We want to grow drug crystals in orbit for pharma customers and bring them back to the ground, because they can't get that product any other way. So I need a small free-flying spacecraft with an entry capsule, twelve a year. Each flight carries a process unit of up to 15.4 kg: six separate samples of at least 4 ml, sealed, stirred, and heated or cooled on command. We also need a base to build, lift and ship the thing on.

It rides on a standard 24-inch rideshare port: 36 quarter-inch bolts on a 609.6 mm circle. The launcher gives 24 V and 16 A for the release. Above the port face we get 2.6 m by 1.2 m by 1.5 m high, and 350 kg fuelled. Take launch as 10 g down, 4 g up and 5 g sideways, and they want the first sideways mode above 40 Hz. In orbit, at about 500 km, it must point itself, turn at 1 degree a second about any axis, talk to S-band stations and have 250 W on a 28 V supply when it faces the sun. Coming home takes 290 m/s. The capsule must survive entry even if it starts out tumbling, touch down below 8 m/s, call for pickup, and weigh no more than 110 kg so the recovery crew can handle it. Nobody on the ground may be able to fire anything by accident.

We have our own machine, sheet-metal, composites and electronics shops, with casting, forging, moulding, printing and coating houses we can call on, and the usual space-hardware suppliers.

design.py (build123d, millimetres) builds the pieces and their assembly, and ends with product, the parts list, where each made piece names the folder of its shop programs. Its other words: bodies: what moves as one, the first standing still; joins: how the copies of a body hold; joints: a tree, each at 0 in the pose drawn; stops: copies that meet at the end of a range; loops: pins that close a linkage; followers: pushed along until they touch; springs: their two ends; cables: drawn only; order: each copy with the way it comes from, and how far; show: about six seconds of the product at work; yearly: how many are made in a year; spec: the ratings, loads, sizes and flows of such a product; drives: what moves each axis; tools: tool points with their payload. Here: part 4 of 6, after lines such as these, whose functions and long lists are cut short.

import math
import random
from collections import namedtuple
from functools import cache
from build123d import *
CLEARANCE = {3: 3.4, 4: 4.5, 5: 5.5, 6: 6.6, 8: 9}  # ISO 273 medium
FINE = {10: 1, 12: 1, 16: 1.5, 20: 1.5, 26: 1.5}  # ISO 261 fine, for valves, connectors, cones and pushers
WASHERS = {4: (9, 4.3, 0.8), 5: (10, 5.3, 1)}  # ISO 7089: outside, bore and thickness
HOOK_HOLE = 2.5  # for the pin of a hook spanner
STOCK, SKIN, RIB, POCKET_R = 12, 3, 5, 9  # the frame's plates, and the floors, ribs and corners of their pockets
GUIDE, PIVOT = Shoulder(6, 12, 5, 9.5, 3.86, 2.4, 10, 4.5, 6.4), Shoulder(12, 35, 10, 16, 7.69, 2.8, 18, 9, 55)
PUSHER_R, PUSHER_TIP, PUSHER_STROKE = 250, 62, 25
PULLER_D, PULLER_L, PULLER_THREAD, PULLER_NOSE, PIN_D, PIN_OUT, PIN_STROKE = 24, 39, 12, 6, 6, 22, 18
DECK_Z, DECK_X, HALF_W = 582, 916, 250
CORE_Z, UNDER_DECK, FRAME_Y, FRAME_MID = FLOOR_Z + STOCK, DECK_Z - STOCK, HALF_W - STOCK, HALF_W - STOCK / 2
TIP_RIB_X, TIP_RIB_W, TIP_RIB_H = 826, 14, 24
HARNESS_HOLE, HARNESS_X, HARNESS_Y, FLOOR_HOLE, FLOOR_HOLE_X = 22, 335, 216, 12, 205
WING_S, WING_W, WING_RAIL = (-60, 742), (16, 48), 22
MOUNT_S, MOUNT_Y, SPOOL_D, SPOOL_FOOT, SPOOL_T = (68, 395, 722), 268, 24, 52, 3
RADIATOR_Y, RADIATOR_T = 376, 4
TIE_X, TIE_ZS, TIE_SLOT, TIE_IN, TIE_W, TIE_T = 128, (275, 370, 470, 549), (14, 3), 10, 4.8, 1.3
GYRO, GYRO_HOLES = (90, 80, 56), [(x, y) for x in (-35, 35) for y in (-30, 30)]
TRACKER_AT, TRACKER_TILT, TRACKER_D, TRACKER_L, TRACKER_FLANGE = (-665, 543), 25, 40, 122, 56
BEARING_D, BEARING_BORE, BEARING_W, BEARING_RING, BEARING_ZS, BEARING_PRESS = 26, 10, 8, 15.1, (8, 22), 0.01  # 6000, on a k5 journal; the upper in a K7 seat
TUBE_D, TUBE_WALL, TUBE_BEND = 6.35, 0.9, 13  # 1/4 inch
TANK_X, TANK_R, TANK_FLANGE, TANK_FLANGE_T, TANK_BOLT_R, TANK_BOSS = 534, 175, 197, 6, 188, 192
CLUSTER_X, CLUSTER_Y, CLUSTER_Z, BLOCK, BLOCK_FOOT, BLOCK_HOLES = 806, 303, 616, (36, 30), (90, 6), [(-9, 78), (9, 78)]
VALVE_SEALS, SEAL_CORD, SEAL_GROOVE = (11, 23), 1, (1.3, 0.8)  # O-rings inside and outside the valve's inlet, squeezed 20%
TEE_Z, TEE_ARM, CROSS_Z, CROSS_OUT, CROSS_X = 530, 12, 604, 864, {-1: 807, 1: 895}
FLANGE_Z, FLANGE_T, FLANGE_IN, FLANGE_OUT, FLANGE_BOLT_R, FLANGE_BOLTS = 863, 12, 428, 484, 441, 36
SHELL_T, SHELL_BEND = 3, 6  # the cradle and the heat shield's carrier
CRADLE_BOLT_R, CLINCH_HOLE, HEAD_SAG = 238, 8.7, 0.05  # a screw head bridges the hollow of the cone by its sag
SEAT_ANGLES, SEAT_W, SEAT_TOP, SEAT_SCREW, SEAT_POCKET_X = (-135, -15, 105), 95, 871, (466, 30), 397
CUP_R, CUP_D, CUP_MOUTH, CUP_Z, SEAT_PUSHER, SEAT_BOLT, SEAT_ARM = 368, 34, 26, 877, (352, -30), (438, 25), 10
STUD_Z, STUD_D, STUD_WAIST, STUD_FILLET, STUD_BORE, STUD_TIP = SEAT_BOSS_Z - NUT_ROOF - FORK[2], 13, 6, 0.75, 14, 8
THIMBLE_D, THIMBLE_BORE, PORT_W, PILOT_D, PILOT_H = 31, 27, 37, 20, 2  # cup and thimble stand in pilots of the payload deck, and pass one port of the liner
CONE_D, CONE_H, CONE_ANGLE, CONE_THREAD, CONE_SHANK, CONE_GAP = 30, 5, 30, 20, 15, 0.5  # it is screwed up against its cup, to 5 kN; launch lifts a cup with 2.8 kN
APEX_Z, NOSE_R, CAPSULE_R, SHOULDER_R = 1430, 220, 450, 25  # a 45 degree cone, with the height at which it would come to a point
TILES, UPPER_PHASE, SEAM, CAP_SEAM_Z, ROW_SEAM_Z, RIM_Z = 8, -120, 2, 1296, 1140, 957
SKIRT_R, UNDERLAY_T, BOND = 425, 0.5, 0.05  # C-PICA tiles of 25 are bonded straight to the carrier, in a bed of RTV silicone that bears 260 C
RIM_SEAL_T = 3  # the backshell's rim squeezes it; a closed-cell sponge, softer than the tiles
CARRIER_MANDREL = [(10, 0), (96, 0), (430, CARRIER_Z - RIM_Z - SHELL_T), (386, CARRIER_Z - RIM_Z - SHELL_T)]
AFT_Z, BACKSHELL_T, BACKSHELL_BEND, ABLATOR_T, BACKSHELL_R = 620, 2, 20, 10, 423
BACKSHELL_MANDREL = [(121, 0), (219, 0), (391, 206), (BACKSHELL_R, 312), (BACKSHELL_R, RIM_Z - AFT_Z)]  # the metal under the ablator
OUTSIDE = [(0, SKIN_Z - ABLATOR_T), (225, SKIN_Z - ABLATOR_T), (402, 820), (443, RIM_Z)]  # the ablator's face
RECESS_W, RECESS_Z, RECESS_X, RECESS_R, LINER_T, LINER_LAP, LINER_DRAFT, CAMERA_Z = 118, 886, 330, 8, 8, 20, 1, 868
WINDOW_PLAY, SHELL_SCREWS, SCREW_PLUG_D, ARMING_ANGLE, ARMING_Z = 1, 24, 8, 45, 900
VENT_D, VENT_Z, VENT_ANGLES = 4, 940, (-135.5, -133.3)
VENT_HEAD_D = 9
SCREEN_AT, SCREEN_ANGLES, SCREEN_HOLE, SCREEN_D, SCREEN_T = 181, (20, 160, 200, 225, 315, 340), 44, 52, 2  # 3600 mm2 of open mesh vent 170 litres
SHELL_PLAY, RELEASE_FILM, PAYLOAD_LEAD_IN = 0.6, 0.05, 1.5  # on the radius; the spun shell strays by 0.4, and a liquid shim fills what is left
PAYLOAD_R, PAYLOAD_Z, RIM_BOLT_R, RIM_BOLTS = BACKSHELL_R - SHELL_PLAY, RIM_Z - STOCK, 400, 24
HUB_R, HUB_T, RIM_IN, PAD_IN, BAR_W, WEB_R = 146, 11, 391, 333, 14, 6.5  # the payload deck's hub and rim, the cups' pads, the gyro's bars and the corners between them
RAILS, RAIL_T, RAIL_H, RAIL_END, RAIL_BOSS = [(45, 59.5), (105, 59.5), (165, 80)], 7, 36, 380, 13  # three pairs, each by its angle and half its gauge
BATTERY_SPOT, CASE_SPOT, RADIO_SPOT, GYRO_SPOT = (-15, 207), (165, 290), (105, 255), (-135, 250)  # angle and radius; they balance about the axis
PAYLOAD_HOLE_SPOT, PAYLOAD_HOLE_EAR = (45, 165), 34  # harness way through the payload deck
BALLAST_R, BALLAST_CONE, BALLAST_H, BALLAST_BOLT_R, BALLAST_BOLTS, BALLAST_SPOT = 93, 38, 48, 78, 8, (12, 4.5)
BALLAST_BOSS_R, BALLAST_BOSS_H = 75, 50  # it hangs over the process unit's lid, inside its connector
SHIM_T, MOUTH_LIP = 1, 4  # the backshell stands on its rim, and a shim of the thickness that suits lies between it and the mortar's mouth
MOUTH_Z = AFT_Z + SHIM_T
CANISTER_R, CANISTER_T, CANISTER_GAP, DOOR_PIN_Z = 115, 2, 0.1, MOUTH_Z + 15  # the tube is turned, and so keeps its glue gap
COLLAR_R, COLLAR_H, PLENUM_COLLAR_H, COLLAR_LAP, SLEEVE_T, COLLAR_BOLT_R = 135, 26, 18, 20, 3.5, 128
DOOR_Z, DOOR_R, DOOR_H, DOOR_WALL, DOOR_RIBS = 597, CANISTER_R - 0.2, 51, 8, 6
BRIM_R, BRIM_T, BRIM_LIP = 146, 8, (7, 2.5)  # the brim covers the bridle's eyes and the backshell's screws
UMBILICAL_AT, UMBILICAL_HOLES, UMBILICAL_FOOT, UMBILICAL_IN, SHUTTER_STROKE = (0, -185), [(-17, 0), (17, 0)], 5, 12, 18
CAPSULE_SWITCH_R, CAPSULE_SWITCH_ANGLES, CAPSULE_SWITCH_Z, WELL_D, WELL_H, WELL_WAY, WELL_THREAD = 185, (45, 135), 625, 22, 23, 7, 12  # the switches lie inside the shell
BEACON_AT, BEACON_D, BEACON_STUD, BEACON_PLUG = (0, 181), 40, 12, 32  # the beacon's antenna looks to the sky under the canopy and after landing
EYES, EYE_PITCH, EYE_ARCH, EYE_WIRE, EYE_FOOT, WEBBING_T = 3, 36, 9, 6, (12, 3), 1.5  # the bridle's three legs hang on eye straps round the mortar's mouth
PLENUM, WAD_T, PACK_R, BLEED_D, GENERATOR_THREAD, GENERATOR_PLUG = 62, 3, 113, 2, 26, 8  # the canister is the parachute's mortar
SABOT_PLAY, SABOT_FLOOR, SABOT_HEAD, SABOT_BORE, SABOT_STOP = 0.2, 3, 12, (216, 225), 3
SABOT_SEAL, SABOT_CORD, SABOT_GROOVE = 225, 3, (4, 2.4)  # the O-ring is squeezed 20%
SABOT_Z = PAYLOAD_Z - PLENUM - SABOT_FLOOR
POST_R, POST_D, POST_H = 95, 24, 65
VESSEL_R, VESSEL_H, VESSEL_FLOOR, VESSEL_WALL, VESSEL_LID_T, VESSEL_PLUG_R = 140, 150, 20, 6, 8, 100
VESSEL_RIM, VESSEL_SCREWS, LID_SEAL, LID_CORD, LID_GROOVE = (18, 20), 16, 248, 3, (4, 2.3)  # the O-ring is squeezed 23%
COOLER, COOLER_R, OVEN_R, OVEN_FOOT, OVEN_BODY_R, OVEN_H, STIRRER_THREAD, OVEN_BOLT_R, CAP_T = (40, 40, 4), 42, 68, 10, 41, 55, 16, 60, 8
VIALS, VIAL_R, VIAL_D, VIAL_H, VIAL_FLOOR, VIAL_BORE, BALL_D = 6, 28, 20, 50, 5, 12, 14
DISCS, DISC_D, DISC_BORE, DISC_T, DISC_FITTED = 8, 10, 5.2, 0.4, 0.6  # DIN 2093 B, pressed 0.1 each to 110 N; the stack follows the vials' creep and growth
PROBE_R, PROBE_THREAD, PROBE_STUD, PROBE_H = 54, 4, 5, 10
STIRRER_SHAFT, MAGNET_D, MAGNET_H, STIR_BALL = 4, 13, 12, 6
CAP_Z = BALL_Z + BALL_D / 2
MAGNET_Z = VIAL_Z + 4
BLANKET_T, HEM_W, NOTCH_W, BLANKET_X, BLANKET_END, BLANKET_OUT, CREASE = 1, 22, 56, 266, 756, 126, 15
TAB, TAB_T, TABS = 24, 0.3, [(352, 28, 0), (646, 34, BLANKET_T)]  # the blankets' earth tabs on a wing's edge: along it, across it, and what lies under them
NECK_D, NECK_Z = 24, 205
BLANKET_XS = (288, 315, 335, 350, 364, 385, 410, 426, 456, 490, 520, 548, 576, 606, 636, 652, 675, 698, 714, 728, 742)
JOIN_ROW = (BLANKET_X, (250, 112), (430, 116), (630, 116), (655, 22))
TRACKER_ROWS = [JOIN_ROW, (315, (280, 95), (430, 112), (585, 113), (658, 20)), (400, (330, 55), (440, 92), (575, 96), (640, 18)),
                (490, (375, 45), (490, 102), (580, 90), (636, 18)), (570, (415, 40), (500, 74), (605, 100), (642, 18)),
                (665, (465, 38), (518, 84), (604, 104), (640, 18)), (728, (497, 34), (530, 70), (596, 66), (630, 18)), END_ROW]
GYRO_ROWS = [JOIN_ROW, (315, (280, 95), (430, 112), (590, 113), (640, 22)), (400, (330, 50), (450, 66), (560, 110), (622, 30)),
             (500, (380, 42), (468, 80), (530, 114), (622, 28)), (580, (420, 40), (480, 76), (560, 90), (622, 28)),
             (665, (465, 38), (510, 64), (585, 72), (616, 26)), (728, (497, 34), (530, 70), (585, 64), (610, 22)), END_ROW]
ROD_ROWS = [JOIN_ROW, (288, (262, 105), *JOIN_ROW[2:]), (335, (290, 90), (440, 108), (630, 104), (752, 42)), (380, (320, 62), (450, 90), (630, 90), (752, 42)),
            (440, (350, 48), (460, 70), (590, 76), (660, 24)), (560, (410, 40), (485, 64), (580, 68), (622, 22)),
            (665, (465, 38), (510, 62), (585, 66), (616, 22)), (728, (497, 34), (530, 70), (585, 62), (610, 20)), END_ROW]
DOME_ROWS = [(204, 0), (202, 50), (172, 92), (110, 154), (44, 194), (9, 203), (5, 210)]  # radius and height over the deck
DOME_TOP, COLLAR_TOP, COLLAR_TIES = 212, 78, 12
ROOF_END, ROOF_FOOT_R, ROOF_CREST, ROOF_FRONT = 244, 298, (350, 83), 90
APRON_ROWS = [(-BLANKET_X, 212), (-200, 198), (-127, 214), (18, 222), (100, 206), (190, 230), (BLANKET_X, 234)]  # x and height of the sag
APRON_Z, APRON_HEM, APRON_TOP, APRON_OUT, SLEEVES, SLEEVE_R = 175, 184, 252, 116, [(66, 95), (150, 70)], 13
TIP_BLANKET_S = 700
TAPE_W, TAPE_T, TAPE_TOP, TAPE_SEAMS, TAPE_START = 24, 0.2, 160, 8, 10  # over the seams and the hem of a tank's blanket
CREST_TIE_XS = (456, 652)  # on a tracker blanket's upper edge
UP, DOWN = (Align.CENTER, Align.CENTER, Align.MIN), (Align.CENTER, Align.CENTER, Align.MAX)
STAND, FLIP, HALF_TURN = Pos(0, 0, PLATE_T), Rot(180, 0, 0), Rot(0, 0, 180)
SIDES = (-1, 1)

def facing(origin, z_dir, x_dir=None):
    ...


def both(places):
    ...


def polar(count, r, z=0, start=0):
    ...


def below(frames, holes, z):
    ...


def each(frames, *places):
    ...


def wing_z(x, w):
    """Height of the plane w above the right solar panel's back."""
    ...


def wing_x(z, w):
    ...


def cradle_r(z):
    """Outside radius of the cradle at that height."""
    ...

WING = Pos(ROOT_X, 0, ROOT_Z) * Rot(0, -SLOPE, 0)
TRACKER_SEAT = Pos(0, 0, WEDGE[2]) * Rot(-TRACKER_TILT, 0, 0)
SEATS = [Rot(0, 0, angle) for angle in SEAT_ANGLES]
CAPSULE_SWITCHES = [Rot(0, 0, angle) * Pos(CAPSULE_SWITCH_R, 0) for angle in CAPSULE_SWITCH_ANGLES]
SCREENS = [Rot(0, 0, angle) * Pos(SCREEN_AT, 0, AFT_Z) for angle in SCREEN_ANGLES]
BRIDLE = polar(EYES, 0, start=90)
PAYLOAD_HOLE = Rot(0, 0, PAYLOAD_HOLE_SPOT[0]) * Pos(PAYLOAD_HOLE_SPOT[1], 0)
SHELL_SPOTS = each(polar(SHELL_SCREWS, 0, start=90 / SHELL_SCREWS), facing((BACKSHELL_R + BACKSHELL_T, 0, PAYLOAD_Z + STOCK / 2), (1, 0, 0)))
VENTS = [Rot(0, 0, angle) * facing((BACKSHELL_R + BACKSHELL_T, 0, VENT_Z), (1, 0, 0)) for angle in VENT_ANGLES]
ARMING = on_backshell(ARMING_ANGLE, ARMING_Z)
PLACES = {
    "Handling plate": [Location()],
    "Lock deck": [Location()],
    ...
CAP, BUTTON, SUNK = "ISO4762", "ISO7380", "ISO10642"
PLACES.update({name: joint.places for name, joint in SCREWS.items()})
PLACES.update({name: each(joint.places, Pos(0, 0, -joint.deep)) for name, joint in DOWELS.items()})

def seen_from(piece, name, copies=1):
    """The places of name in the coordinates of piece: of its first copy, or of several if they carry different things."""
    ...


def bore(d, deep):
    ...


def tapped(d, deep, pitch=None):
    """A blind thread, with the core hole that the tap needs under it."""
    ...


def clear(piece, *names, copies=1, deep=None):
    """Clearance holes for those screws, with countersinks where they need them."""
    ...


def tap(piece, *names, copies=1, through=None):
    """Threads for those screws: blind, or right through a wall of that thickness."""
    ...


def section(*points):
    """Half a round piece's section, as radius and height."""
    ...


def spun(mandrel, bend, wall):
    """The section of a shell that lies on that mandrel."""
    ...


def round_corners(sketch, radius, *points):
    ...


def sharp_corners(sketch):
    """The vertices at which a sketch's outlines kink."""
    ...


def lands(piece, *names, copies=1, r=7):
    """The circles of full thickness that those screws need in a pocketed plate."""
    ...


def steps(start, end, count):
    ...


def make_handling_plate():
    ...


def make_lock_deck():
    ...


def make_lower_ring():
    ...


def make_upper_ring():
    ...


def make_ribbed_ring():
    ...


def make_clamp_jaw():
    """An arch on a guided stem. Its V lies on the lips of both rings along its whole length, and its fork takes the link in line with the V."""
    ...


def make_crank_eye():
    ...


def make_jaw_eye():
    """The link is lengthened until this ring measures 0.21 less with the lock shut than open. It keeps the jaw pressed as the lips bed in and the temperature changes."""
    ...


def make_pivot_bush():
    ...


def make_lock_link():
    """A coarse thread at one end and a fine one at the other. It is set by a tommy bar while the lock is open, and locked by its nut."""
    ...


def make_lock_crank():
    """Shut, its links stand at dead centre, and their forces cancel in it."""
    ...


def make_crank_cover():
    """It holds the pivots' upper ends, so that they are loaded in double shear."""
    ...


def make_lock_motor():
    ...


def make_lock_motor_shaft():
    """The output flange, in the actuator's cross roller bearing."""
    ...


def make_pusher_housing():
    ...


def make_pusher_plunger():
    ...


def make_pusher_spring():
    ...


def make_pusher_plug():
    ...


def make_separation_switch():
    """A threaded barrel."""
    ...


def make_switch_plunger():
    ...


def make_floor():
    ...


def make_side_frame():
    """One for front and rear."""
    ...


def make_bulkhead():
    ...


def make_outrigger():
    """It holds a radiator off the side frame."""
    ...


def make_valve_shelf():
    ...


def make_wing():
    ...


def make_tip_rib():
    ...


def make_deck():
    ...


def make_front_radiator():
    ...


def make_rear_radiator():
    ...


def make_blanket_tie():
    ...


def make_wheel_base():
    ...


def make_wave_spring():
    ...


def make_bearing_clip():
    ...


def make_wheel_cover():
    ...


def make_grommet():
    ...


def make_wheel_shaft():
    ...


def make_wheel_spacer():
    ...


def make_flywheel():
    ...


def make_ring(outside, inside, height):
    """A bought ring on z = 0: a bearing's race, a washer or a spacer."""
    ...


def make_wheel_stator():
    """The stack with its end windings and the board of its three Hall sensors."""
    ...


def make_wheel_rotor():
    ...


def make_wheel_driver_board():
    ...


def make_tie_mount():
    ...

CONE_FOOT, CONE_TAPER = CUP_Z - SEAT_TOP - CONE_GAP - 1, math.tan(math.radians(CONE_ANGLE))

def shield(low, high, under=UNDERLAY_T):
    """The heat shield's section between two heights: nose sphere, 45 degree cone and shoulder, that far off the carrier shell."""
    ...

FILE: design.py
def seam_ring(z, under):
    above_it, below_it = (shield(z + side * SEAM / 2, z + side * SEAM / 2 + 0.1, under).bounding_box() for side in (1, -1))
    return make_ring(round(2 * above_it.max.X), round(2 * below_it.min.X + 2), SEAM)


def make_cap_seam():
    return seam_ring(CAP_SEAM_Z, 0)


def make_row_seam():
    return seam_ring(ROW_SEAM_Z, UNDERLAY_T)


def make_rim_seal():
    return make_ring(2 * OUTSIDE[-1][0] + 4, 2 * SKIRT_R + 4, RIM_SEAL_T)


@cache
def make_carrier_shell():
    with BuildPart() as shell:
        revolve(spun(CARRIER_MANDREL, SHELL_BEND, SHELL_T), Axis.Z)
        with Locations(*seen_from("Carrier shell", "Carrier nut")):
            bore(CLINCH_HOLE, SHELL_T)
        clear("Carrier shell", "Ballast screw")
    return shell.part


@cache
def make_ballast():
    """It fills the carrier's nose."""
    r = BALLAST_R + BALLAST_CONE
    with BuildPart() as ballast:
        revolve(section((0, 0), (BALLAST_R, 0), (r, -BALLAST_CONE), (r, 1 - BALLAST_H), (r - 1, -BALLAST_H), (0, -BALLAST_H)), Axis.Z)
        with Locations((0, 0, -BALLAST_H)):
            Cylinder(BALLAST_BOSS_R, BALLAST_BOSS_H, align=DOWN)
        chamfer(ballast.edges().sort_by(Axis.Z)[0], 1)
        tap("Ballast", "Ballast screw")
    return ballast.part


@cache
def make_payload_deck():
    """A wheel: three pairs of deep rails carry the equipment, and lead the mortar's kick from the hub to the rim. Air passes between them."""
    with BuildSketch() as rails:
        Circle(HUB_R)
        with Locations(*[Rot(0, 0, angle) * Pos(0, side * half) for angle, half in RAILS for side in SIDES]):
            Rectangle(2 * CAPSULE_R, RAIL_T)
        with Locations(*[(x, y) for x, y, _ in lands("Payload deck", "Rail screw")]):
            Circle(RAIL_BOSS / 2)
    gauges = {angle % 180: 2 * half for angle, half in RAILS}
    with BuildPart() as deck:
        Cylinder(PAYLOAD_R, STOCK, align=UP)
        chamfer(deck.edges().sort_by(Axis.Z)[0], PAYLOAD_LEAD_IN)
        Cylinder(RAIL_END, RAIL_H, align=UP)
        with BuildSketch(Plane.XY.offset(STOCK)) as bays:
            Circle(PAYLOAD_R)
            add(rails.sketch, mode=Mode.SUBTRACT)
            fillet(sharp_corners(bays), WEB_R)
            Circle(HUB_R - HUB_T)
        extrude(amount=RAIL_H, mode=Mode.SUBTRACT)
        with BuildSketch() as openings:
            Circle(RIM_IN)
            add(rails.sketch, mode=Mode.SUBTRACT)
            for angle in SEAT_ANGLES:
                with Locations(Rot(0, 0, angle) * Pos(PAD_IN, 0)):
                    Rectangle(PAYLOAD_R - PAD_IN, gauges[angle % 180], align=(Align.MIN, Align.CENTER), mode=Mode.SUBTRACT)
            with Locations(*[Rot(0, 0, GYRO_SPOT[0]) * Pos(GYRO_SPOT[1] + x, 0) for x, _ in GYRO_HOLES[::2]]):
                Rectangle(BAR_W, gauges[GYRO_SPOT[0] % 180], mode=Mode.SUBTRACT)
            with Locations(PAYLOAD_HOLE * Pos(-PAYLOAD_HOLE_EAR / 2, 0)):
                SlotCenterToCenter(PAYLOAD_HOLE_EAR, PAYLOAD_HOLE_EAR, mode=Mode.SUBTRACT)
            fillet(sharp_corners(openings), WEB_R)
            with Locations(PAYLOAD_HOLE):
                Circle(HARNESS_HOLE / 2)
        extrude(amount=STOCK, mode=Mode.SUBTRACT)
        Hole(GENERATOR_THREAD / 2)
        with Locations(*below(SEATS, [(CUP_R, 0), SEAT_PUSHER], 0)):
            bore(PILOT_D, PILOT_H)
        tap("Payload deck", "Shell screw")
        clear("Payload deck", "Rim screw", "Cup screw", "Thimble screw", "Canister screw", "Equipment screw", "Rail screw", "Post screw")
    return deck.part


def make_rim_shim():
    """Injected over a release film once the backshell is on, so that the screws draw it onto a solid seat."""
    with BuildPart() as shim:
        with Locations((0, 0, PAYLOAD_LEAD_IN)):
            add(make_ring(2 * (BACKSHELL_R - RELEASE_FILM), 2 * PAYLOAD_R, STOCK - PAYLOAD_LEAD_IN))
        clear("Rim shim", "Shell screw", deep=STOCK)
    return shim.part


def room(corners, bend, grow=0):
    """What lies inside a shell with those corners, grown by a layer."""
    points = [Vector(0, corners[0][1]), *map(Vector, corners[1:])]
    normals = [(b - a).normalized().cross(Vector(0, 0, 1)) for a, b in zip(points, points[1:])]
    mitres = [normals[0], *[(a + b) / (1 + a.dot(b)) for a, b in zip(normals, normals[1:])], normals[-1]]
    wall = [tuple(point + mitre * grow)[:2] for point, mitre in zip(points, mitres)]
    with BuildPart() as solid:
        with BuildSketch(Plane.XZ) as half:
            Polygon(*wall, (0, wall[-1][1]), align=None)
            round_corners(half, bend + grow, *wall[1:-1])
        revolve(axis=Axis.Z)
    return solid.part


def backshell_room(grow):
    return room([(r, z + AFT_Z) for r, z in BACKSHELL_MANDREL], BACKSHELL_BEND, grow)


def afterbody():
    return room(OUTSIDE, BACKSHELL_BEND + BACKSHELL_T + ABLATOR_T)


def recess(margin):
    """A recess of the backshell, grown by a margin; it widens outward by the mould's draft."""
    with BuildPart() as solid:
        with BuildSketch(Plane.YZ.offset(RECESS_X - LINER_T if margin else RECESS_X)):
            with Locations((0, RECESS_Z + margin)):
                RectangleRounded(RECESS_W + 2 * margin, RECESS_Z - DECK_Z, RECESS_R + margin, align=(Align.CENTER, Align.MAX))
        extrude(amount=CAPSULE_R - RECESS_X, taper=-LINER_DRAFT)
    return solid.part


def port(grow=0):
    """The slot in a liner's roof that cup and thimble pass."""
    start, end = Vector(CUP_R, 0), Vector(SEAT_PUSHER)
    with BuildSketch(Plane.XY.offset(RECESS_Z)) as slot:
        SlotCenterPoint((start + end) / 2, end, PORT_W + 2 * grow)
    return slot.sketch


BACKSHELL_WINDOW = (RECESS_X - LINER_T - WINDOW_PLAY, RECESS_W + 2 * (LINER_T + WINDOW_PLAY), RECESS_Z + LINER_T + WINDOW_PLAY)  # back, width and top


def windows(play=0):
    """The three openings of the backshell's metal, less a play."""
    back, width, top = BACKSHELL_WINDOW
    with BuildPart() as solid:
        with BuildSketch(Plane.XY.offset(AFT_Z)):
            with Locations(*each(SEATS, Pos(back + play, 0))):
                RectangleRounded(200, width - 2 * play, RECESS_R, align=(Align.MIN, Align.CENTER))
        extrude(amount=top - play - AFT_Z)
    return solid.part

@cache
def make_backshell():
    with BuildPart() as shell:
        revolve(spun(BACKSHELL_MANDREL, BACKSHELL_BEND, BACKSHELL_T), Axis.Z)
        add(Pos(0, 0, -AFT_Z) * windows(), mode=Mode.SUBTRACT)
        for name, d in (("Vent filter", VENT_D), ("Arming socket", 12.2), ("Shell screw", CLEARANCE[4]),
                        ("Umbilical nut", 20.5), ("Beacon nut", BEACON_STUD + 0.5), ("Switch well", WELL_WAY), ("Vent screen", SCREEN_HOLE)):
            with Locations(*each(seen_from("Backshell", name), Pos(0, 0, 1))):
                bore(d, BACKSHELL_T + 2)
        clear("Backshell", "Backshell screw", "Eye screw")
    return shell.part


@cache
def make_backshell_ablator():
    """Cork gores, bonded on and sanded to shape, with a lip over the metal's edge in each window; drawn as one piece"""
    with BuildPart() as ablator:
        add(afterbody())
        add(backshell_room(BACKSHELL_T + BOND) - windows(WINDOW_PLAY / 2), mode=Mode.SUBTRACT)
        add(backshell_room(0), mode=Mode.SUBTRACT)
        with Locations(*SEATS):
            add(recess(0), mode=Mode.SUBTRACT)
        for places, d in (([Location()], 2 * (BRIM_R - BRIM_LIP[0])), ([Pos(*UMBILICAL_AT)], 26.5), ([Pos(*BEACON_AT)], BEACON_D + 0.5), (CAPSULE_SWITCHES, WELL_WAY), (SCREENS, SCREEN_HOLE)):
            with Locations(*[(place.position.X, place.position.Y, AFT_Z) for place in places]):
                bore(d, BACKSHELL_T + ABLATOR_T)
        for places, d in ((VENTS, VENT_D), (SHELL_SPOTS, SCREW_PLUG_D), ([ARMING], 17)):
            with Locations(*each(places, Pos(0, 0, -1))):
                Cylinder(d / 2, 3 * ABLATOR_T, align=UP, mode=Mode.SUBTRACT)
    return ablator.part


@cache
def make_screw_plug():
    """It fills the hole over a screw's head, flush with the ablator."""
    with BuildPart() as plug:
        Cylinder(SCREW_PLUG_D / 2 - 0.02, 3 * ABLATOR_T, align=UP)
        add(PLACES["Screw plug"][0].inverse() * afterbody(), mode=Mode.INTERSECT)
    return plug.part


@cache
def make_vent_filter():
    """It vents the room behind the rim, and quenches hot gas; its head is bonded to the shell from inside."""
    with BuildPart() as plug:
        with Locations((0, 0, -BACKSHELL_T - 1.05)):
            Cylinder(VENT_HEAD_D / 2, 1, align=UP)
            Cylinder(VENT_D / 2 - 0.05, 9, align=UP)
    return plug.part


@cache
def make_vent_screen():
    """It lets the air out in ascent and in again in descent, and quenches hot gas; it is bonded to the shell from inside."""
    with BuildPart() as screen:
        Cylinder(SCREEN_D / 2, SCREEN_T, align=UP)
    return screen.part


@cache
def make_switch_well():
    """It holds a switch out of the heat: the released plunger ends inside the shell, and a striker of the bus reaches in to it."""
    r, way = WELL_D / 2, WELL_WAY / 2
    with BuildPart() as well:
        revolve(section((way, 0), (r, 0), (r, WELL_H - 1), (r - 1, WELL_H), (4, WELL_H), (4, WELL_H - WELL_THREAD), (way, WELL_H - WELL_THREAD)), Axis.Z)
    return well.part


@cache
def make_beacon_antenna():
    """Its radome is flush with the ablator."""
    r, stud = BEACON_D / 2, BEACON_STUD / 2
    with BuildPart() as antenna:
        revolve(section((0, -ABLATOR_T), (r - 1, -ABLATOR_T), (r, 1 - ABLATOR_T), (r, 0), (stud, 0), (stud, 12), (4, 12), (4, BEACON_PLUG), (0, BEACON_PLUG)), Axis.Z)
    return antenna.part


@cache
def make_arming_socket():
    inner = -BACKSHELL_T - 0.15
    with BuildPart() as socket:
        revolve(section((0, -28), (5, -28), (6.05, -20), (6.05, inner - 3), (9, inner - 3), (9, inner), (6.05, inner), (6.05, 0), (4, 0), (4, -12), (0, -12)), Axis.Z)
    return socket.part


@cache
def make_arming_plug():
    """The flight plug, with its ablative cap; on the ground a safe plug stands in its place."""
    with BuildPart() as plug:
        revolve(section((0, -10), (4, -10), (4, 0), (8, 0), (8, ABLATOR_T), (0, ABLATOR_T)), Axis.Z)
        hexagon(4, ABLATOR_T, 3)
    return plug.part


@cache
def make_recess_liner():
    """The recess's walls, and a lap to bond it behind its window."""
    with BuildPart() as liner:
        add(recess(LINER_LAP))
        add(backshell_room(-LINER_T / 2), mode=Mode.SUBTRACT)
        add(recess(LINER_T + 0.5))
        add(backshell_room(-BOND), mode=Mode.INTERSECT)
        add(recess(0), mode=Mode.SUBTRACT)
        extrude(port(), 2 * LINER_T, mode=Mode.SUBTRACT)
        with Locations(facing((RECESS_X, 0, CAMERA_Z), (1, 0, 0))):
            bore(12.2, LINER_T)
    return liner.part


@cache
def make_port_seal():
    """Poured round cup and thimble once the backshell is on."""
    with BuildPart() as seal:
        extrude(Pos(0, 0, 1.5) * port(-0.02), LINER_T - 1.5)
        for centre, d in (((CUP_R, 0), CUP_D), (SEAT_PUSHER, THIMBLE_D)):
            with Locations(centre):
                Hole(d / 2 + 0.02, APEX_Z)
    return seal.part


@cache
def make_pusher_thimble():
    """The pusher stands in it, and presses on its floor."""
    r, way, pilot, height, floor = THIMBLE_D / 2, THIMBLE_BORE / 2, PILOT_D / 2 - 0.02, PAYLOAD_Z - RECESS_Z, SEAT_TOP + PUSHER_TIP - RECESS_Z
    with BuildPart() as thimble:
        revolve(section((way + 0.5, 0), (r - 0.5, 0), (r, 0.5), (r, height), (pilot, height), (pilot, height + PILOT_H - 0.7), (pilot - 0.5, height + PILOT_H - 0.2),
                        (0, height + PILOT_H - 0.2), (0, floor), (way, floor), (way, 0.5)), Axis.Z)
        tap("Pusher thimble", "Thimble screw")
    return thimble.part


CUP_FLOOR = CONE_H + 1
STUD_SEAT = CUP_Z + CUP_FLOOR - STUD_Z


@cache
def make_hold_down_cup():
    r, mouth, pilot, height = CUP_D / 2, CUP_MOUTH / 2, PILOT_D / 2 - 0.02, PAYLOAD_Z - CUP_Z
    with BuildPart() as cup:
        revolve(section((mouth, 0), (r - 1, 0), (r, 1), (r, height), (pilot, height), (pilot, height + PILOT_H - 0.7), (pilot - 0.5, height + PILOT_H - 0.2),
                        (0, height + PILOT_H - 0.2), (0, CUP_FLOOR), (mouth - CUP_FLOOR * CONE_TAPER, CUP_FLOOR)), Axis.Z)
        with Locations(Pos(0, 0, CUP_FLOOR) * FLIP):
            tapped(8, 14)
        tap("Hold-down cup", "Cup screw")
    return cup.part


@cache
def make_lock_stud():
    """Its round head hangs in the release nut's fork at any angle, and its waist is the spring that keeps the preload.
    The head is hard, ground and dry-filmed, so that the fork slides off with 500 N of its 1500."""
    r, waist, seat = STUD_D / 2, STUD_WAIST / 2, STUD_SEAT
    roots = [(waist, z) for z in (0, seat - 5, seat, seat + 2.5)]
    with BuildPart() as stud:
        with BuildSketch(Plane.XZ) as half:
            Polygon((0, -STUD_TIP), (r - 2, -STUD_TIP), (r, 2 - STUD_TIP), (r, 0), *roots[:2], (r, seat - 5), (r, seat), *roots[2:],
                    (4, seat + 2.5), (4, seat + 11), (3, seat + 12), (0, seat + 12), align=None)
            round_corners(half, STUD_FILLET, *roots)
        revolve(axis=Axis.Z)
        with Locations(facing((0, r, -STUD_TIP / 2), (0, 1, 0))):
            bore(HOOK_HOLE, STUD_D)  # for a tommy bar
    return stud.part


@cache
def make_umbilical_socket():
    """Its contacts lie in the wall of its chamber, behind an ablative funnel."""
    with BuildPart() as socket:
        revolve(section((7.05, UMBILICAL_IN - SHUTTER_STROKE), (10, -ABLATOR_T), (13, -ABLATOR_T), (13, 0), (10, 0), (10, 28), (6, 40), (0, 40), (0, 25), (8.05, 25), (8.05, 0), (7.05, 0)), Axis.Z)
    return socket.part


@cache
def make_umbilical_shutter():
    """The plug pushes it in; at release its spring shuts the socket's mouth with it."""
    nose = SHUTTER_STROKE - UMBILICAL_IN
    with BuildPart() as shutter:
        revolve(section((0, 0), (6.5, 0), (7, 0.5), (7, nose), (8, nose), (8, 2 * nose), (0, 2 * nose)), Axis.Z)
    return shutter.part


CANISTER_L, SOCKET_R = PAYLOAD_Z - PLENUM_COLLAR_H - MOUTH_Z - COLLAR_H, CANISTER_R + CANISTER_T + CANISTER_GAP


def make_canister():
    """Bored for the sabot's seal, and turned for its collars."""
    with BuildPart() as tube:
        add(make_ring(2 * (CANISTER_R + CANISTER_T), 2 * CANISTER_R, CANISTER_L))
        chamfer(tube.edges().filter_by(GeomType.CIRCLE), 0.3)
    return tube.part


def collar(height):
    """A collar's section from its flange's rim, round the socket for the tube, to its shoulder."""
    sleeve, top = CANISTER_R + CANISTER_T + SLEEVE_T, height + COLLAR_LAP
    return [(COLLAR_R, 0), (COLLAR_R, height), (sleeve, height), (sleeve, top), (SOCKET_R + 0.5, top), (SOCKET_R, top - 0.5), (SOCKET_R, height)]


@cache
def make_canister_collar():
    """Its round lip stands through the backshell, and keeps the bridle off the sheet's edge."""
    lip_ends = [(CANISTER_R, -MOUTH_LIP), (CANISTER_R + MOUTH_LIP, -MOUTH_LIP)]
    with BuildPart() as ring:
        with BuildSketch(Plane.XZ) as half:
            Polygon(*collar(COLLAR_H), (CANISTER_R + 0.3, COLLAR_H), (CANISTER_R, COLLAR_H - 0.3), *lip_ends, (CANISTER_R + MOUTH_LIP, 0), align=None)
            round_corners(half, MOUTH_LIP / 2 - 0.2, *lip_ends)
        revolve(axis=Axis.Z)
        with Locations(*seen_from("Canister collar", "Pin puller")):
            tapped(PULLER_THREAD, PULLER_NOSE + 1.5, FINE[PULLER_THREAD])
            bore(PIN_D + 0.1, COLLAR_R - CANISTER_R + 1)
        tap("Canister collar", "Backshell screw", "Eye screw")
    return ring.part


def make_collar_shim():
    with BuildPart() as shim:
        add(make_ring(2 * COLLAR_R, 2 * (CANISTER_R + MOUTH_LIP) + 1, SHIM_T))
        clear("Collar shim", "Backshell screw", "Eye screw")
    return shim.part


@cache
def make_plenum_collar():
    """The sabot stands on its shoulder; a bleed hole lets the air out from behind it in ascent."""
    way = CANISTER_R - SABOT_STOP
    with BuildPart() as ring:
        revolve(section(*collar(PLENUM_COLLAR_H), (way, PLENUM_COLLAR_H), (way, 0)), Axis.Z)
        with Locations(facing((0, COLLAR_R, PLENUM_COLLAR_H / 2), (0, 1, 0))):
            bore(BLEED_D, COLLAR_R - way + 1)
        tap("Plenum collar", "Canister screw", through=PLENUM_COLLAR_H)
    return ring.part


@cache
def make_parachute_door():
    """A ribbed plug on a brim. Both pins stand in its wall, and the bridle's legs pass its three flats."""
    r, (lip_w, lip_h) = DOOR_R, BRIM_LIP
    with BuildPart() as door:
        revolve(section((0, 0), (BRIM_R - 2, 0), (BRIM_R, 2), (BRIM_R, BRIM_T + lip_h), (BRIM_R - lip_w, BRIM_T + lip_h), (BRIM_R - lip_w, BRIM_T), (r, BRIM_T),
                        (r, DOOR_H - 1), (r - 1, DOOR_H), (0, DOOR_H)), Axis.Z)
        with Locations(*each(BRIDLE, Pos(PACK_R, 0, BRIM_T))):
            Box(CANISTER_R - PACK_R, CANISTER_R, DOOR_H, align=(Align.MIN, Align.CENTER, Align.MIN), mode=Mode.SUBTRACT)
        with BuildSketch(Plane.XY.offset(BRIM_T)) as hollows:
            Circle(CANISTER_R - DOOR_WALL)
            with PolarLocations(0, DOOR_RIBS, 180 / DOOR_RIBS):
                Rectangle(CANISTER_R, RIB, align=(Align.MIN, Align.CENTER), mode=Mode.SUBTRACT)
            fillet(sharp_corners(hollows), POCKET_R)
        extrude(amount=DOOR_H, mode=Mode.SUBTRACT)
        with Locations(*both([facing((CANISTER_R, 0, DOOR_PIN_Z - DOOR_Z - 0.25), (1, 0, 0))])):
            bore(PIN_D + 0.5, DOOR_WALL + 1)
    return door.part


@cache
def make_parachute():
    """Canopy and lines, pressure-packed in their bag, whose mouth is at the wad's end."""
    with BuildPart() as pack:
        Cylinder(PACK_R, SABOT_Z - WAD_T - DOOR_Z - DOOR_H, align=UP)
        fillet(pack.edges().group_by(Axis.Z)[-1], 5)
    return pack.part


@cache
def make_mortar_wad():
    """It keeps the sabot's heat off the bag."""
    with BuildPart() as wad:
        Cylinder(PACK_R, WAD_T, align=UP)
    return wad.part


@cache
def make_sabot():
    """The mortar's piston. It keeps the gas from pack and bridle, is fast to neither, and falls away behind them."""
    r, root, height = CANISTER_R - SABOT_PLAY, CANISTER_R - SABOT_GROOVE[1], PAYLOAD_Z - PLENUM_COLLAR_H - SABOT_Z
    (low, high), (head, skirt) = ((SABOT_HEAD + side * SABOT_GROOVE[0]) / 2 for side in SIDES), (d / 2 for d in SABOT_BORE)
    with BuildPart() as sabot:
        revolve(section((0, 0), (r - 0.5, 0), (r, 0.5), (r, low), (root, low), (root, high), (r, high), (r, height - 0.5), (r - 0.5, height),
                        (skirt, height), (skirt, SABOT_HEAD), (head, SABOT_HEAD), (head, SABOT_FLOOR), (0, SABOT_FLOOR)), Axis.Z)
    return sabot.part


@cache
def make_gas_generator():
    """Its plug stands beyond the deck, its vents in the room behind the sabot."""
    with BuildPart() as generator:
        revolve(section((0, -STOCK - GENERATOR_PLUG), (6, -STOCK - GENERATOR_PLUG), (6, -STOCK), (GENERATOR_THREAD / 2, -STOCK), (GENERATOR_THREAD / 2, 0), (14, 0),
                        (14, 46), (12, 48), (0, 48)), Axis.Z)
        hexagon(32, 8, 8, Mode.ADD)
        with Locations(*each(polar(6, 0), facing((14, 0, 38), (1, 0, 0)))):
            bore(4, 3)
    return generator.part


@cache
def make_riser_eye():
    width, thick = EYE_FOOT
    with BuildPart() as eye:
        Torus(EYE_ARCH, EYE_WIRE / 2, rotation=(0, 90, 0))
        split(bisect_by=Plane.XY)
        with BuildSketch():
            with Locations(*[(0, side * (EYE_PITCH / 2 + EYE_ARCH + 2) / 2) for side in SIDES]):
                SlotCenterToCenter(EYE_PITCH / 2 - EYE_ARCH - 2, width, rotation=90)
        extrude(amount=thick)
        clear("Riser eye", "Eye screw")
    return eye.part


# Process unit


def make_insulating_post():
    return make_ring(POST_D, CLEARANCE[6], POST_H)


@cache
def make_process_vessel():
    mouth, waist, rim = VESSEL_R - VESSEL_RIM[0], VESSEL_R - VESSEL_RIM[0] + VESSEL_WALL, VESSEL_H - VESSEL_RIM[1]
    with BuildPart() as vessel:
        revolve(section((0, 0), (waist - 1, 0), (waist, 1), (waist, rim), (VESSEL_R, rim), (VESSEL_R, VESSEL_H), (mouth + 0.5, VESSEL_H), (mouth, VESSEL_H - 0.5),
                        (mouth, VESSEL_FLOOR), (0, VESSEL_FLOOR)), Axis.Z)
        tap("Process vessel", "Post screw", "Cap screw", "Vessel screw")
    return vessel.part


@cache
def make_vessel_lid():
    with BuildPart() as cover:
        Cylinder(VESSEL_R, VESSEL_LID_T, align=UP)
        add(make_ring(LID_SEAL + LID_CORD + LID_GROOVE[0], LID_SEAL + LID_CORD - LID_GROOVE[0], LID_GROOVE[1]), mode=Mode.SUBTRACT)
        with Locations((0, VESSEL_PLUG_R)):
            Hole(6)
        clear("Vessel lid", "Vessel screw")
    return cover.part


@cache
def make_thermoelectric_module():
    with BuildPart() as module:
        Box(*COOLER, align=UP)
    return module.part


@cache
def make_vial_block():
    with BuildPart() as block:
        Cylinder(OVEN_R, OVEN_FOOT, align=UP)
        Cylinder(OVEN_BODY_R, OVEN_H, align=UP)
        with Locations((0, 0, OVEN_H), *polar(VIALS, VIAL_R, OVEN_H, 30)):
            bore(VIAL_D + 0.2, VIAL_H)
        with Locations(*seen_from("Vial block", "Temperature probe")):
            tapped(PROBE_THREAD, PROBE_STUD + 1.5)
        clear("Vial block", "Cap screw")
    return block.part


@cache
def make_temperature_probe():
    with BuildPart() as probe:
        Cylinder(PROBE_THREAD / 2, PROBE_STUD, align=DOWN)
        Cylinder(2.5, PROBE_H, align=UP)
        hexagon(7, 4, 4, Mode.ADD)
    return probe.part


@cache
def make_cap_spring():
    """Its discs lie alternately, as fitted."""
    wall = DISC_T + 0.02  # they bed into each other at their edges
    rise = DISC_FITTED - DISC_T
    with BuildPart() as stack:
        for k in range(DISCS):
            outer, inner = (k * DISC_FITTED + rise * (k % 2 == side) - 0.01 for side in (1, 0))
            revolve(section((DISC_D / 2, outer), (DISC_D / 2, outer + wall), (DISC_BORE / 2, inner + wall), (DISC_BORE / 2, inner)), Axis.Z)
    return stack.part


@cache
def make_vial():
    r = VIAL_D / 2
    with BuildPart() as vial:
        revolve(section((0, 0), (r - 0.5, 0), (r, 0.5), (r, VIAL_H), (VIAL_BORE / 2, VIAL_H), (VIAL_BORE / 2, VIAL_FLOOR), (0, VIAL_FLOOR)), Axis.Z)
    return vial.part


@cache
def make_vial_ball():
    with BuildPart() as ball:
        Sphere(BALL_D / 2)
    return ball.part


@cache
def make_vial_cap():
    with BuildPart() as cap:
        add(make_ring(2 * OVEN_R, STIRRER_THREAD, CAP_T))
        clear("Vial cap", "Cap screw")
    return cap.part


@cache
def make_stirrer_drive():
    with BuildPart() as drive:
        revolve(section((2.05, -CAP_T), (STIRRER_THREAD / 2, -CAP_T), (STIRRER_THREAD / 2, 0), (12.5, 0), (12.5, 35), (11.5, 36), (0, 36), (0, 20), (2.05, 20)), Axis.Z)
    return drive.part


@cache
def make_stirrer_shaft():
    with BuildPart() as shaft:
        Cylinder(STIRRER_SHAFT / 2 - 0.02, CAP_Z + CAP_T + 20 - MAGNET_Z, align=UP)
    return shaft.part


@cache
def make_stirrer_magnet():
    return make_ring(MAGNET_D, STIRRER_SHAFT, MAGNET_H)


@cache
def make_stir_ball():
    with BuildPart() as ball:
        Sphere(STIR_BALL / 2)
    return ball.part


# Blankets. Each is draped over a form of rings, and trimmed where it leaves a box.


def between(rows, x):
    """A table's row at x."""
    x = min(max(x, rows[0][0]), rows[-1][0])
    (x0, *first), (x1, *second) = next(pair for pair in zip(rows, rows[1:]) if x <= pair[1][0])
    return [Vector(a) + (Vector(b) - Vector(a)) * (x - x0) / (x1 - x0) for a, b in zip(first, second)]


def facets(rings):
    count = len(rings[0])
    for i in range(len(rings) - 1):
        for j in range(count):
            a, b, c, d = (i, j), (i, (j + 1) % count), (i + 1, (j + 1) % count), (i + 1, j)
            diagonal = (rings[a[0]][a[1]] - rings[c[0]][c[1]]).length < (rings[b[0]][b[1]] - rings[d[0]][d[1]]).length
            yield from ((a, b, c), (a, c, d)) if diagonal else ((a, b, d), (b, c, d))


def outward(rings):
    """At each point of the rings, the step that lifts the facets round it by one."""
    normals = {}
    for facet in facets(rings):
        p, q, r = (rings[i][j] for i, j in facet)
        normal = (q - p).cross(r - p).normalized()
        for corner, one, other in zip(facet, (q - p, r - q, p - r), (r - p, p - q, q - r)):
            normals.setdefault(corner, []).append((normal, one.get_angle(other)))
    lifts = {}
    for corner, around in normals.items():
        mean = sum((normal * angle for normal, angle in around), Vector()).normalized()
        lifts[corner] = mean / max(0.6, sum(mean.dot(normal) * angle for normal, angle in around) / sum(angle for _, angle in around))
    return lifts


def creased(rings, slack, seed):
    """The rings with their loose points pulled out into creases; slack gives each point's share."""
    chance, lifts = random.Random(seed), outward(rings)
    return [[point + (lifts[i, j].normalized() * CREASE * chance.random() ** 2 + Vector(*[chance.uniform(-3, 3) for _ in range(3)])) * slack(i, j, point)
             for j, point in enumerate(ring)] for i, ring in enumerate(rings)]


def draped(rings, grow):
    """The solid that the rings enclose, grown all round; the first and last ring are flat."""
    lifts, last = outward(rings), len(rings) - 1
    for i in (0, last):
        across = Face(Wire.make_polygon(rings[i])).normal_at()
        lifts.update({(i, j): lifts[i, j] - across * lifts[i, j].dot(across) for j in range(len(rings[i]))})
    points = [[point + lifts[i, j] * grow for j, point in enumerate(ring)] for i, ring in enumerate(rings)]
    outlines = [[points[i][j] for i, j in facet] for facet in facets(rings)] + [points[0][::-1], points[last]]
    return Solid(Shell([Face(Wire.make_polygon(outline)) for outline in outlines]))


def form(rings, cuffs, grow=0):
    """What a blanket is draped over: its rings, and a post (place, diameter, height) for each cuff."""
    with BuildPart() as tool:
        add(draped(rings, grow))
        for place, d, height in cuffs:
            with Locations(place):
                Cylinder(d / 2 + grow, height, align=UP)
    return tool.part


def blanket(rings, cuffs, low, high):
    with BuildPart() as sheet:
        add(form(rings, cuffs, BLANKET_T))
        add(form(rings, cuffs), mode=Mode.SUBTRACT)
        with Locations(low):
            Box(*(Vector(high) - Vector(low)), align=Align.MIN, mode=Mode.INTERSECT)
    return sheet.part


def side_drape(rows, side, seed, cuffs=()):
    """On a side frame: x along the vehicle, y up, z out. The hem lies on the wing's edge and steps over the panel brackets."""
    notches = [(WING * Pos(s, 0, NOTCH_W)).position.X for s in MOUNT_S]

    def ring(x, flat=False):
        lower, belly, upper, crest = between(rows, x)
        hem = wing_z(x, NOTCH_W if min(abs(x - notch) for notch in notches) < 26 else HEM_W)
        profile = [Vector(hem - 1, -9), Vector(hem, 3), lower, (lower + belly) / 2, belly, (2 * belly + upper) / 3, (belly + 2 * upper) / 3, upper, (upper + crest) / 2,
                   crest, Vector(max(crest.X - 15, DECK_Z + 11), 4), Vector(DECK_Z + 4, 3), Vector(DECK_Z, -9)]
        return [Vector(side * x, p.X, -3 if flat and p.Y > 0 else p.Y) for p in profile][::-side]

    def slack(i, j, point):
        loose = 1 < (j if side < 0 else 12 - j) < 10 and BLANKET_X < abs(point.X) < BLANKET_XS[-1]
        return loose * min(1, (BLANKET_OUT - 5 - point.Z) / (CREASE + 3))

    rings = [ring(x) for x in (BLANKET_X - 6, *BLANKET_XS, BLANKET_END)] + [ring(BLANKET_END + 6, flat=True)]
    sleeve = (facing((side * (BLANKET_END - 40), TEE_Z, CLUSTER_Y - HALF_W), (side, 0, 0)), 3 * TUBE_D, 60)
    ends = sorted(side * x for x in (BLANKET_X, BLANKET_END + 1))
    return creased(rings, slack, seed), [sleeve, *cuffs], (ends[0], 0, 0), (ends[1], APEX_Z, BLANKET_OUT)


def tracker_drape():
    return side_drape(TRACKER_ROWS, -1, 1, [(Pos(*TRACKER_AT) * TRACKER_SEAT * Pos(0, 0, 30), TRACKER_D + 3, TRACKER_L)])


def gyro_drape():
    return side_drape(GYRO_ROWS, 1, 2)


def rod_drape():
    return side_drape(ROD_ROWS, 1, 3)


def tank_drape():
    rows = [(z, (r, 0)) for r, z in DOME_ROWS]
    heights = (-6, 20, 50, 72, 92, 122, 154, 176, 194, 203, 210)
    rings = [[(Rot(0, 0, 15 * (k + i / 2)) * Pos(between(rows, z)[0].X, 0, z)).position for k in range(24)] for i, z in enumerate(heights)]
    reach = 2 * TANK_FLANGE
    return creased(rings, lambda i, j, point: (0 < point.Z < 190) * (1 if point.X > -140 else 0.2), 4), [(Pos(0, 0, 190), NECK_D, 40)], (-reach, -reach, 0), (reach, reach, DOME_TOP)


def collar_drape():
    """On the deck, round the cradle's foot."""
    heights = (-6, 14, 38, 60, COLLAR_TOP + 6)
    rings = [[(Rot(0, 0, 7.5 * (k + i / 2)) * Pos(cradle_r(DECK_Z + z) + 3, 0, z)).position for k in range(48)] for i, z in enumerate(heights)]
    return creased(rings, lambda i, j, point: (0 < point.Z < COLLAR_TOP) * 0.35, 6), [], (-FLANGE_OUT, -FLANGE_OUT, 0), (FLANGE_OUT, FLANGE_OUT, COLLAR_TOP)

def roof_drape():
    """On the deck: it rises along the collar, and reaches over to the radiator's rim."""
    def ring(x):
        if abs(x) > ROOF_END:
            foot, crest, brim = Vector(-HALF_W, 0), Vector(-HALF_W - JOIN_ROW[4][1], JOIN_ROW[4][0] - DECK_Z), JOIN_ROW[3][0] - DECK_Z + 16
        else:
            foot, crest, brim = Vector(-math.sqrt(ROOF_FOOT_R**2 - x**2), 0), Vector(-math.sqrt(ROOF_CREST[0] ** 2 - x**2), ROOF_CREST[1]), ROOF_FRONT
        edge = Vector(-RADIATOR_Y - 6, brim)
        profile = [edge - (0, brim + 6), foot - (0, 6), foot + (-3, 6), crest, (crest + edge) / 2 + (0, 4), edge]
        return [Vector(x, p.X, p.Y) for p in profile]

    rings = [ring(x) for x in (-BLANKET_X - 12, -BLANKET_X - 6, *steps(-ROOF_END, ROOF_END, 16), BLANKET_X + 6, BLANKET_X + 12)]
    loose = lambda i, j, point: (j == 4 and abs(point.X) <= ROOF_END) * 0.5
    return creased(rings, loose, 5), [], (-BLANKET_X, -RADIATOR_Y, 0), (BLANKET_X, 0, 2 * ROOF_FRONT)


def apron_drape():
    """On a side frame, under the radiator; the ground cables leave by its sleeves."""
    rows = [(x, (z, 0)) for x, z in APRON_ROWS]

    def ring(x):
        sag = between(rows, x)[0].X
        profile = [(APRON_HEM - 1, -6), (APRON_HEM, 3), ((APRON_HEM + sag) / 2 + 4, 55), (sag + 2, APRON_OUT - 14), ((sag + APRON_TOP) / 2, APRON_OUT - 2), (APRON_TOP + 6, APRON_OUT), (APRON_TOP + 6, -6)]
        return [Vector(x, z, out) for z, out in reversed(profile)]

    rings = [ring(x) for x in steps(-BLANKET_X - 6, BLANKET_X + 6, 20)]
    sleeves = [(facing((x, APRON_Z - 10, out), (0, 1, 0)), 2 * SLEEVE_R, APRON_TOP - APRON_Z) for x, out in SLEEVES]
    loose = lambda i, j, point: (j in (2, 3, 4) and abs(point.X) < BLANKET_X - 10) * 0.5
    return creased(rings, loose, 7), sleeves, (-BLANKET_X, APRON_Z, 0), (BLANKET_X, APRON_TOP, BLANKET_OUT)


@cache
def make_tracker_blanket():
    return blanket(*tracker_drape())


@cache
def make_gyro_blanket():
    return blanket(*gyro_drape())


@cache
def make_rod_blanket():
    return blanket(*rod_drape())


@cache
def make_tank_blanket():
    return blanket(*tank_drape())


@cache
def make_blanket_tape():
    rings, _, low, high = tank_drape()
    with BuildPart() as strips:
        with Locations(*polar(TAPE_SEAMS // 2, 0, start=TAPE_START)[:2], *polar(TAPE_SEAMS // 2, 0, start=TAPE_START + 360 / TAPE_SEAMS)[:2]):
            Box(high[0] - low[0], TAPE_W, TAPE_TOP, align=UP)
        Cylinder(high[0], TAPE_W, align=UP)
        add(draped(rings, BLANKET_T + TAPE_T), mode=Mode.INTERSECT)
        add(draped(rings, BLANKET_T), mode=Mode.SUBTRACT)
    return strips.part


@cache
def make_collar_blanket():
    return blanket(*collar_drape())


def make_collar_tie():
    return make_tie_mount()


@cache
def make_roof_blanket():
    return blanket(*roof_drape())


@cache
def make_apron_blanket():
    return blanket(*apron_drape())


@cache
def make_tip_blanket():
    start, top = BLANKET_END + 2, DECK_Z - 7
    corners = [(WING * Pos(TIP_BLANKET_S, 0, w)).position for w in (HEM_W, WING_W[1] - 2)]
    with BuildPart() as sheet:
        with BuildSketch():
            Polygon((start, wing_z(start, HEM_W)), *[(c.X, c.Z) for c in corners], (wing_x(top, WING_W[1] - 2), top), (start, top), align=None)
            with Locations((TIP_RIB_X, UNDER_DECK - 12)):
                Circle(4.5, mode=Mode.SUBTRACT)
            spot = (WING * Pos(TABS[1][0], 0, TABS[1][1])).position
            with Locations((spot.X, spot.Z)):
                Circle(CLEARANCE[4] / 2, mode=Mode.SUBTRACT)
        extrude(amount=BLANKET_T)
    return sheet.part


def make_earth_tab():
    with BuildPart() as tab:
        with BuildSketch():
            RectangleRounded(TAB, TAB, 2)
            Circle(CLEARANCE[4] / 2, mode=Mode.SUBTRACT)
        extrude(amount=TAB_T)
    return tab.part


def make_neck_tie():
    """It draws a tank's blanket shut round the gas line."""
    r = NECK_D / 2 + BLANKET_T
    with BuildPart() as tie:
        add(make_ring(2 * (r + TIE_T), 2 * r, TIE_W))
        with Locations((0, -r - 3.5, 0)):
            Box(8, 6, 8, align=UP)  # the ratchet head
    return tie.part


def make_cable_tie(d):
    """Round a cable of that diameter."""
    with BuildPart() as tie:
        add(make_ring(d + 2 * TIE_T, d, TIE_W))
        with Locations((d / 2 + 0.5, 0, TIE_W / 2)):
            Box(6, 8, 8, align=(Align.MIN, Align.CENTER, Align.CENTER))  # the ratchet head
    return tie.part


def crest_places():
    """On the tracker blanket, each in the middle of the facet that is nearest to its crest."""
    rings = tracker_drape()[0]
    patches = [[rings[i][j] for i, j in facet] for facet in facets(rings)]
    places = []
    for x in CREST_TIE_XS:
        crest = between(TRACKER_ROWS, x)[-1]
        p, q, r = min(patches, key=lambda patch: (sum(patch, Vector()) / 3 - Vector(-x, crest.X, crest.Y + 15)).length)
        places.append(facing((p + q + r) / 3, (q - p).cross(r - p)) * Pos(0, 0, BLANKET_T))
    return places


PLACES["Crest tie"] = each(PLACES["Tracker blanket"], *crest_places())


# Standard parts

HEADS = {CAP: {3: (5.5, 3), 4: (7, 4), 5: (8.5, 5), 6: (10, 6), 8: (13, 8)}, BUTTON: {3: (5.7, 1.65), 5: (9.5, 2.75), 6: (10.5, 3.3)}}


def hexagon(across, z, deep, mode=Mode.SUBTRACT):
    with BuildSketch(Plane.XY.offset(z), mode=Mode.PRIVATE) as sketch:
        RegularPolygon(across / 2, 6, major_radius=False)
    extrude(sketch.sketch, -deep, mode=mode)


@cache
def make_screw(standard, d, length):
    r = d / 2
    if standard == SUNK:
        top, head = 0, [(r, -0.62 * d), (1.12 * d, 0)]
    else:
        across, top = HEADS[standard][d]
        head = [(r, 0), (across / 2, 0), (across / 2, top)] if standard == CAP else [(r, 0), (across / 2, 0), (across / 2, 0.2 * top), (0.25 * across, top)]
    with BuildPart() as screw:
        revolve(section((0, -length), (r, -length), *head, (0, top)), Axis.Z)
        hexagon(0.8 * d if standard == CAP else 0.6 * d, top, 0.35 * d)
    return screw.part


@cache
def make_shoulder_screw(size):
    r, thread, neck, head, top = size.d / 2 - 0.02, size.thread / 2, size.neck / 2, size.head / 2, size.length + size.head_height
    with BuildPart() as screw:
        revolve(section((0, -size.thread_length), (thread, -size.thread_length), (thread, -size.neck_length), (neck, -size.neck_length), (neck, 0), (r, 0), (r, size.length),
                        (head, size.length), (head, top), (0, top)), Axis.Z)
        hexagon(size.d / 2, top, 0.4 * size.d)
    return screw.part


@cache
def make_dowel(d, length):
    with BuildPart() as pin:
        Cylinder(d / 2, length, align=UP)
        chamfer(pin.edges().filter_by(GeomType.CIRCLE), 0.1 * d)
    return pin.part


@cache
def make_cable_bush(hole, length):
    """It lines a hole that cables pass."""
    r, way = hole / 2 - BOND, hole / 2 - 1.2
    with BuildPart() as bush:
        revolve(section((way + 0.6, -length), (r, -length), (r, 0), (r + 2, 0), (r + 2, 1), (way + 0.6, 1), (way, 0), (way, 1 - length)), Axis.Z)
    return bush.part


@cache
def make_o_ring(inside, cord=SEAL_CORD):
    with BuildPart() as ring:
        Torus((inside + cord) / 2, cord / 2)
    return ring.part


@cache
def make_nut(d, across, height):
    with BuildPart() as nut:
        with BuildSketch():
            RegularPolygon(across / 2, 6, major_radius=False)
            Circle(d / 2, mode=Mode.SUBTRACT)
        extrude(amount=height)
    return nut.part


@cache
def make_clinch_nut():
    with BuildPart() as nut:
        revolve(section((3, -0.9), (CLINCH_HOLE / 2, -0.9), (CLINCH_HOLE / 2, 0), (5.5, 0), (5.5, 4), (3, 4)), Axis.Z)
    return nut.part


if __name__ == "__main__":
    assembly = Compound(children=[
        *[STAND * place * make_handling_plate() for place in PLACES["Handling plate"]],  # Handling plate
        *[STAND * place * make_lock_deck() for place in PLACES["Lock deck"]],  # Lock deck
        *[STAND * place * make_lower_ring() for place in PLACES["Lower ring"]],  # Lower ring
        *[STAND * place * make_lock_motor() for place in PLACES["Lock motor"]],  # Lock motor
        *[STAND * place * make_lock_motor_shaft() for place in PLACES["Lock motor shaft"]],  # Lock motor shaft
        *[STAND * place * make_lock_crank() for place in PLACES["Lock crank"]],  # Lock crank
        *[STAND * place * make_crank_eye() for place in PLACES["Crank eye"]],  # Crank eye
        *[STAND * place * make_jaw_eye() for place in PLACES["Jaw eye"]],  # Jaw eye
        *[STAND * place * make_pivot_bush() for place in PLACES["Pivot bush"]],  # Pivot bush
        *[STAND * place * make_crank_cover() for place in PLACES["Crank cover"]],  # Crank cover
        *[STAND * place * make_lock_link() for place in PLACES["Lock link"]],  # Lock link
        *[STAND * place * make_nut(10, 16, 5) for place in PLACES["Link nut"]],  # Link nut
        *[STAND * place * make_clamp_jaw() for place in PLACES["Clamp jaw"]],  # Clamp jaw
        *[STAND * place * make_shoulder_screw(GUIDE) for place in PLACES["Guide screw"]],  # Guide screw
        *[STAND * place * make_shoulder_screw(PIVOT) for place in PLACES["Crank pivot"]],  # Crank pivot
        *[STAND * place * make_shoulder_screw(PIVOT) for place in PLACES["Jaw pivot"]],  # Jaw pivot
        *[STAND * place * make_pusher_housing() for place in PLACES["Pusher housing"]],  # Pusher housing
        *[STAND * place * make_pusher_plunger() for place in PLACES["Pusher plunger"]],  # Pusher plunger
        *[STAND * place * make_pusher_spring() for place in PLACES["Pusher spring"]],  # Pusher spring
        *[STAND * place * make_pusher_plug() for place in PLACES["Pusher plug"]],  # Pusher plug
        *[STAND * place * make_upper_ring() for place in PLACES["Upper ring"]],  # Upper ring
        *[STAND * place * make_ribbed_ring() for place in PLACES["Ribbed ring"]],  # Ribbed ring
        *[STAND * place * make_separation_switch() for place in PLACES["Separation switch"]],  # Separation switch
        *[STAND * place * make_switch_plunger() for place in PLACES["Switch plunger"]],  # Switch plunger
        *[STAND * place * make_nut(8, 13, 4) for place in PLACES["Switch nut"]],  # Switch nut
        *[STAND * place * make_switch_well() for place in PLACES["Switch well"]],  # Switch well
        *[STAND * place * make_floor() for place in PLACES["Floor"]],  # Floor
        *[STAND * place * make_side_frame() for place in PLACES["Side frame"]],  # Side frame
        *[STAND * place * make_bulkhead() for place in PLACES["Bulkhead"]],  # Bulkhead
        *[STAND * place * make_outrigger() for place in PLACES["Outrigger"]],  # Outrigger
        *[STAND * place * make_valve_shelf() for place in PLACES["Valve shelf"]],  # Valve shelf
        *[STAND * place * make_wing() for place in PLACES["Wing"]],  # Wing
        *[STAND * place * make_tip_rib() for place in PLACES["Tip rib"]],  # Tip rib
        *[STAND * place * make_deck() for place in PLACES["Deck"]],  # Deck
        *[STAND * place * make_cable_bush(HARNESS_HOLE, STOCK) for place in PLACES["Harness bush"]],  # Harness bush
        *[STAND * place * make_cable_bush(FLOOR_HOLE, STOCK) for place in PLACES["Floor bush"]],  # Floor bush
        *[STAND * place * make_cable_bush(FLOOR_HOLE, STOCK) for place in PLACES["Frame bush"]],  # Frame bush
        *[STAND * place * make_front_radiator() for place in PLACES["Front radiator"]],  # Front radiator
        *[STAND * place * make_rear_radiator() for place in PLACES["Rear radiator"]],  # Rear radiator
        *[STAND * place * make_blanket_tie() for place in PLACES["Blanket tie"]],  # Blanket tie
        *[STAND * place * make_nut(4, 7, 3.2) for place in PLACES["Earth nut"]],  # Earth nut
        *[STAND * place * make_ring(*WASHERS[4]) for place in PLACES["Radiator washer"]],  # Radiator washer
        *[STAND * place * make_ring(*WASHERS[4]) for place in PLACES["Tray washer"]],  # Tray washer
        *[STAND * place * make_wheel_base() for place in PLACES["Wheel base"]],  # Wheel base
        *[STAND * place * make_wheel_cover() for place in PLACES["Wheel cover"]],  # Wheel cover
        *[STAND * place * make_grommet() for place in PLACES["Grommet"]],  # Grommet
        *[STAND * place * make_ring(BEARING_D, BEARING_RING + 0.1, BEARING_W) for place in PLACES["Wheel bearing outer ring"]],  # Wheel bearing outer ring
        *[STAND * place * make_ring(BEARING_RING, BEARING_BORE, BEARING_W) for place in PLACES["Wheel bearing inner ring"]],  # Wheel bearing inner ring
        *[STAND * place * make_wheel_spacer() for place in PLACES["Wheel spacer"]],  # Wheel spacer
        *[STAND * place * make_wave_spring() for place in PLACES["Wave spring"]],  # Wave spring
        *[STAND * place * make_bearing_clip() for place in PLACES["Bearing clip"]],  # Bearing clip
        *[STAND * place * make_wheel_shaft() for place in PLACES["Wheel shaft"]],  # Wheel shaft
        *[STAND * place * make_ring(12, 6.4, 1.6) for place in PLACES["Wheel washer"]],  # Wheel washer
        *[STAND * place * make_wheel_stator() for place in PLACES["Wheel stator"]],  # Wheel stator
        *[STAND * place * make_wheel_rotor() for place in PLACES["Wheel rotor"]],  # Wheel rotor
        *[STAND * place * make_flywheel() for place in PLACES["Flywheel"]],  # Flywheel
        *[STAND * place * make_wheel_driver_board() for place in PLACES["Wheel driver board"]],  # Wheel driver board
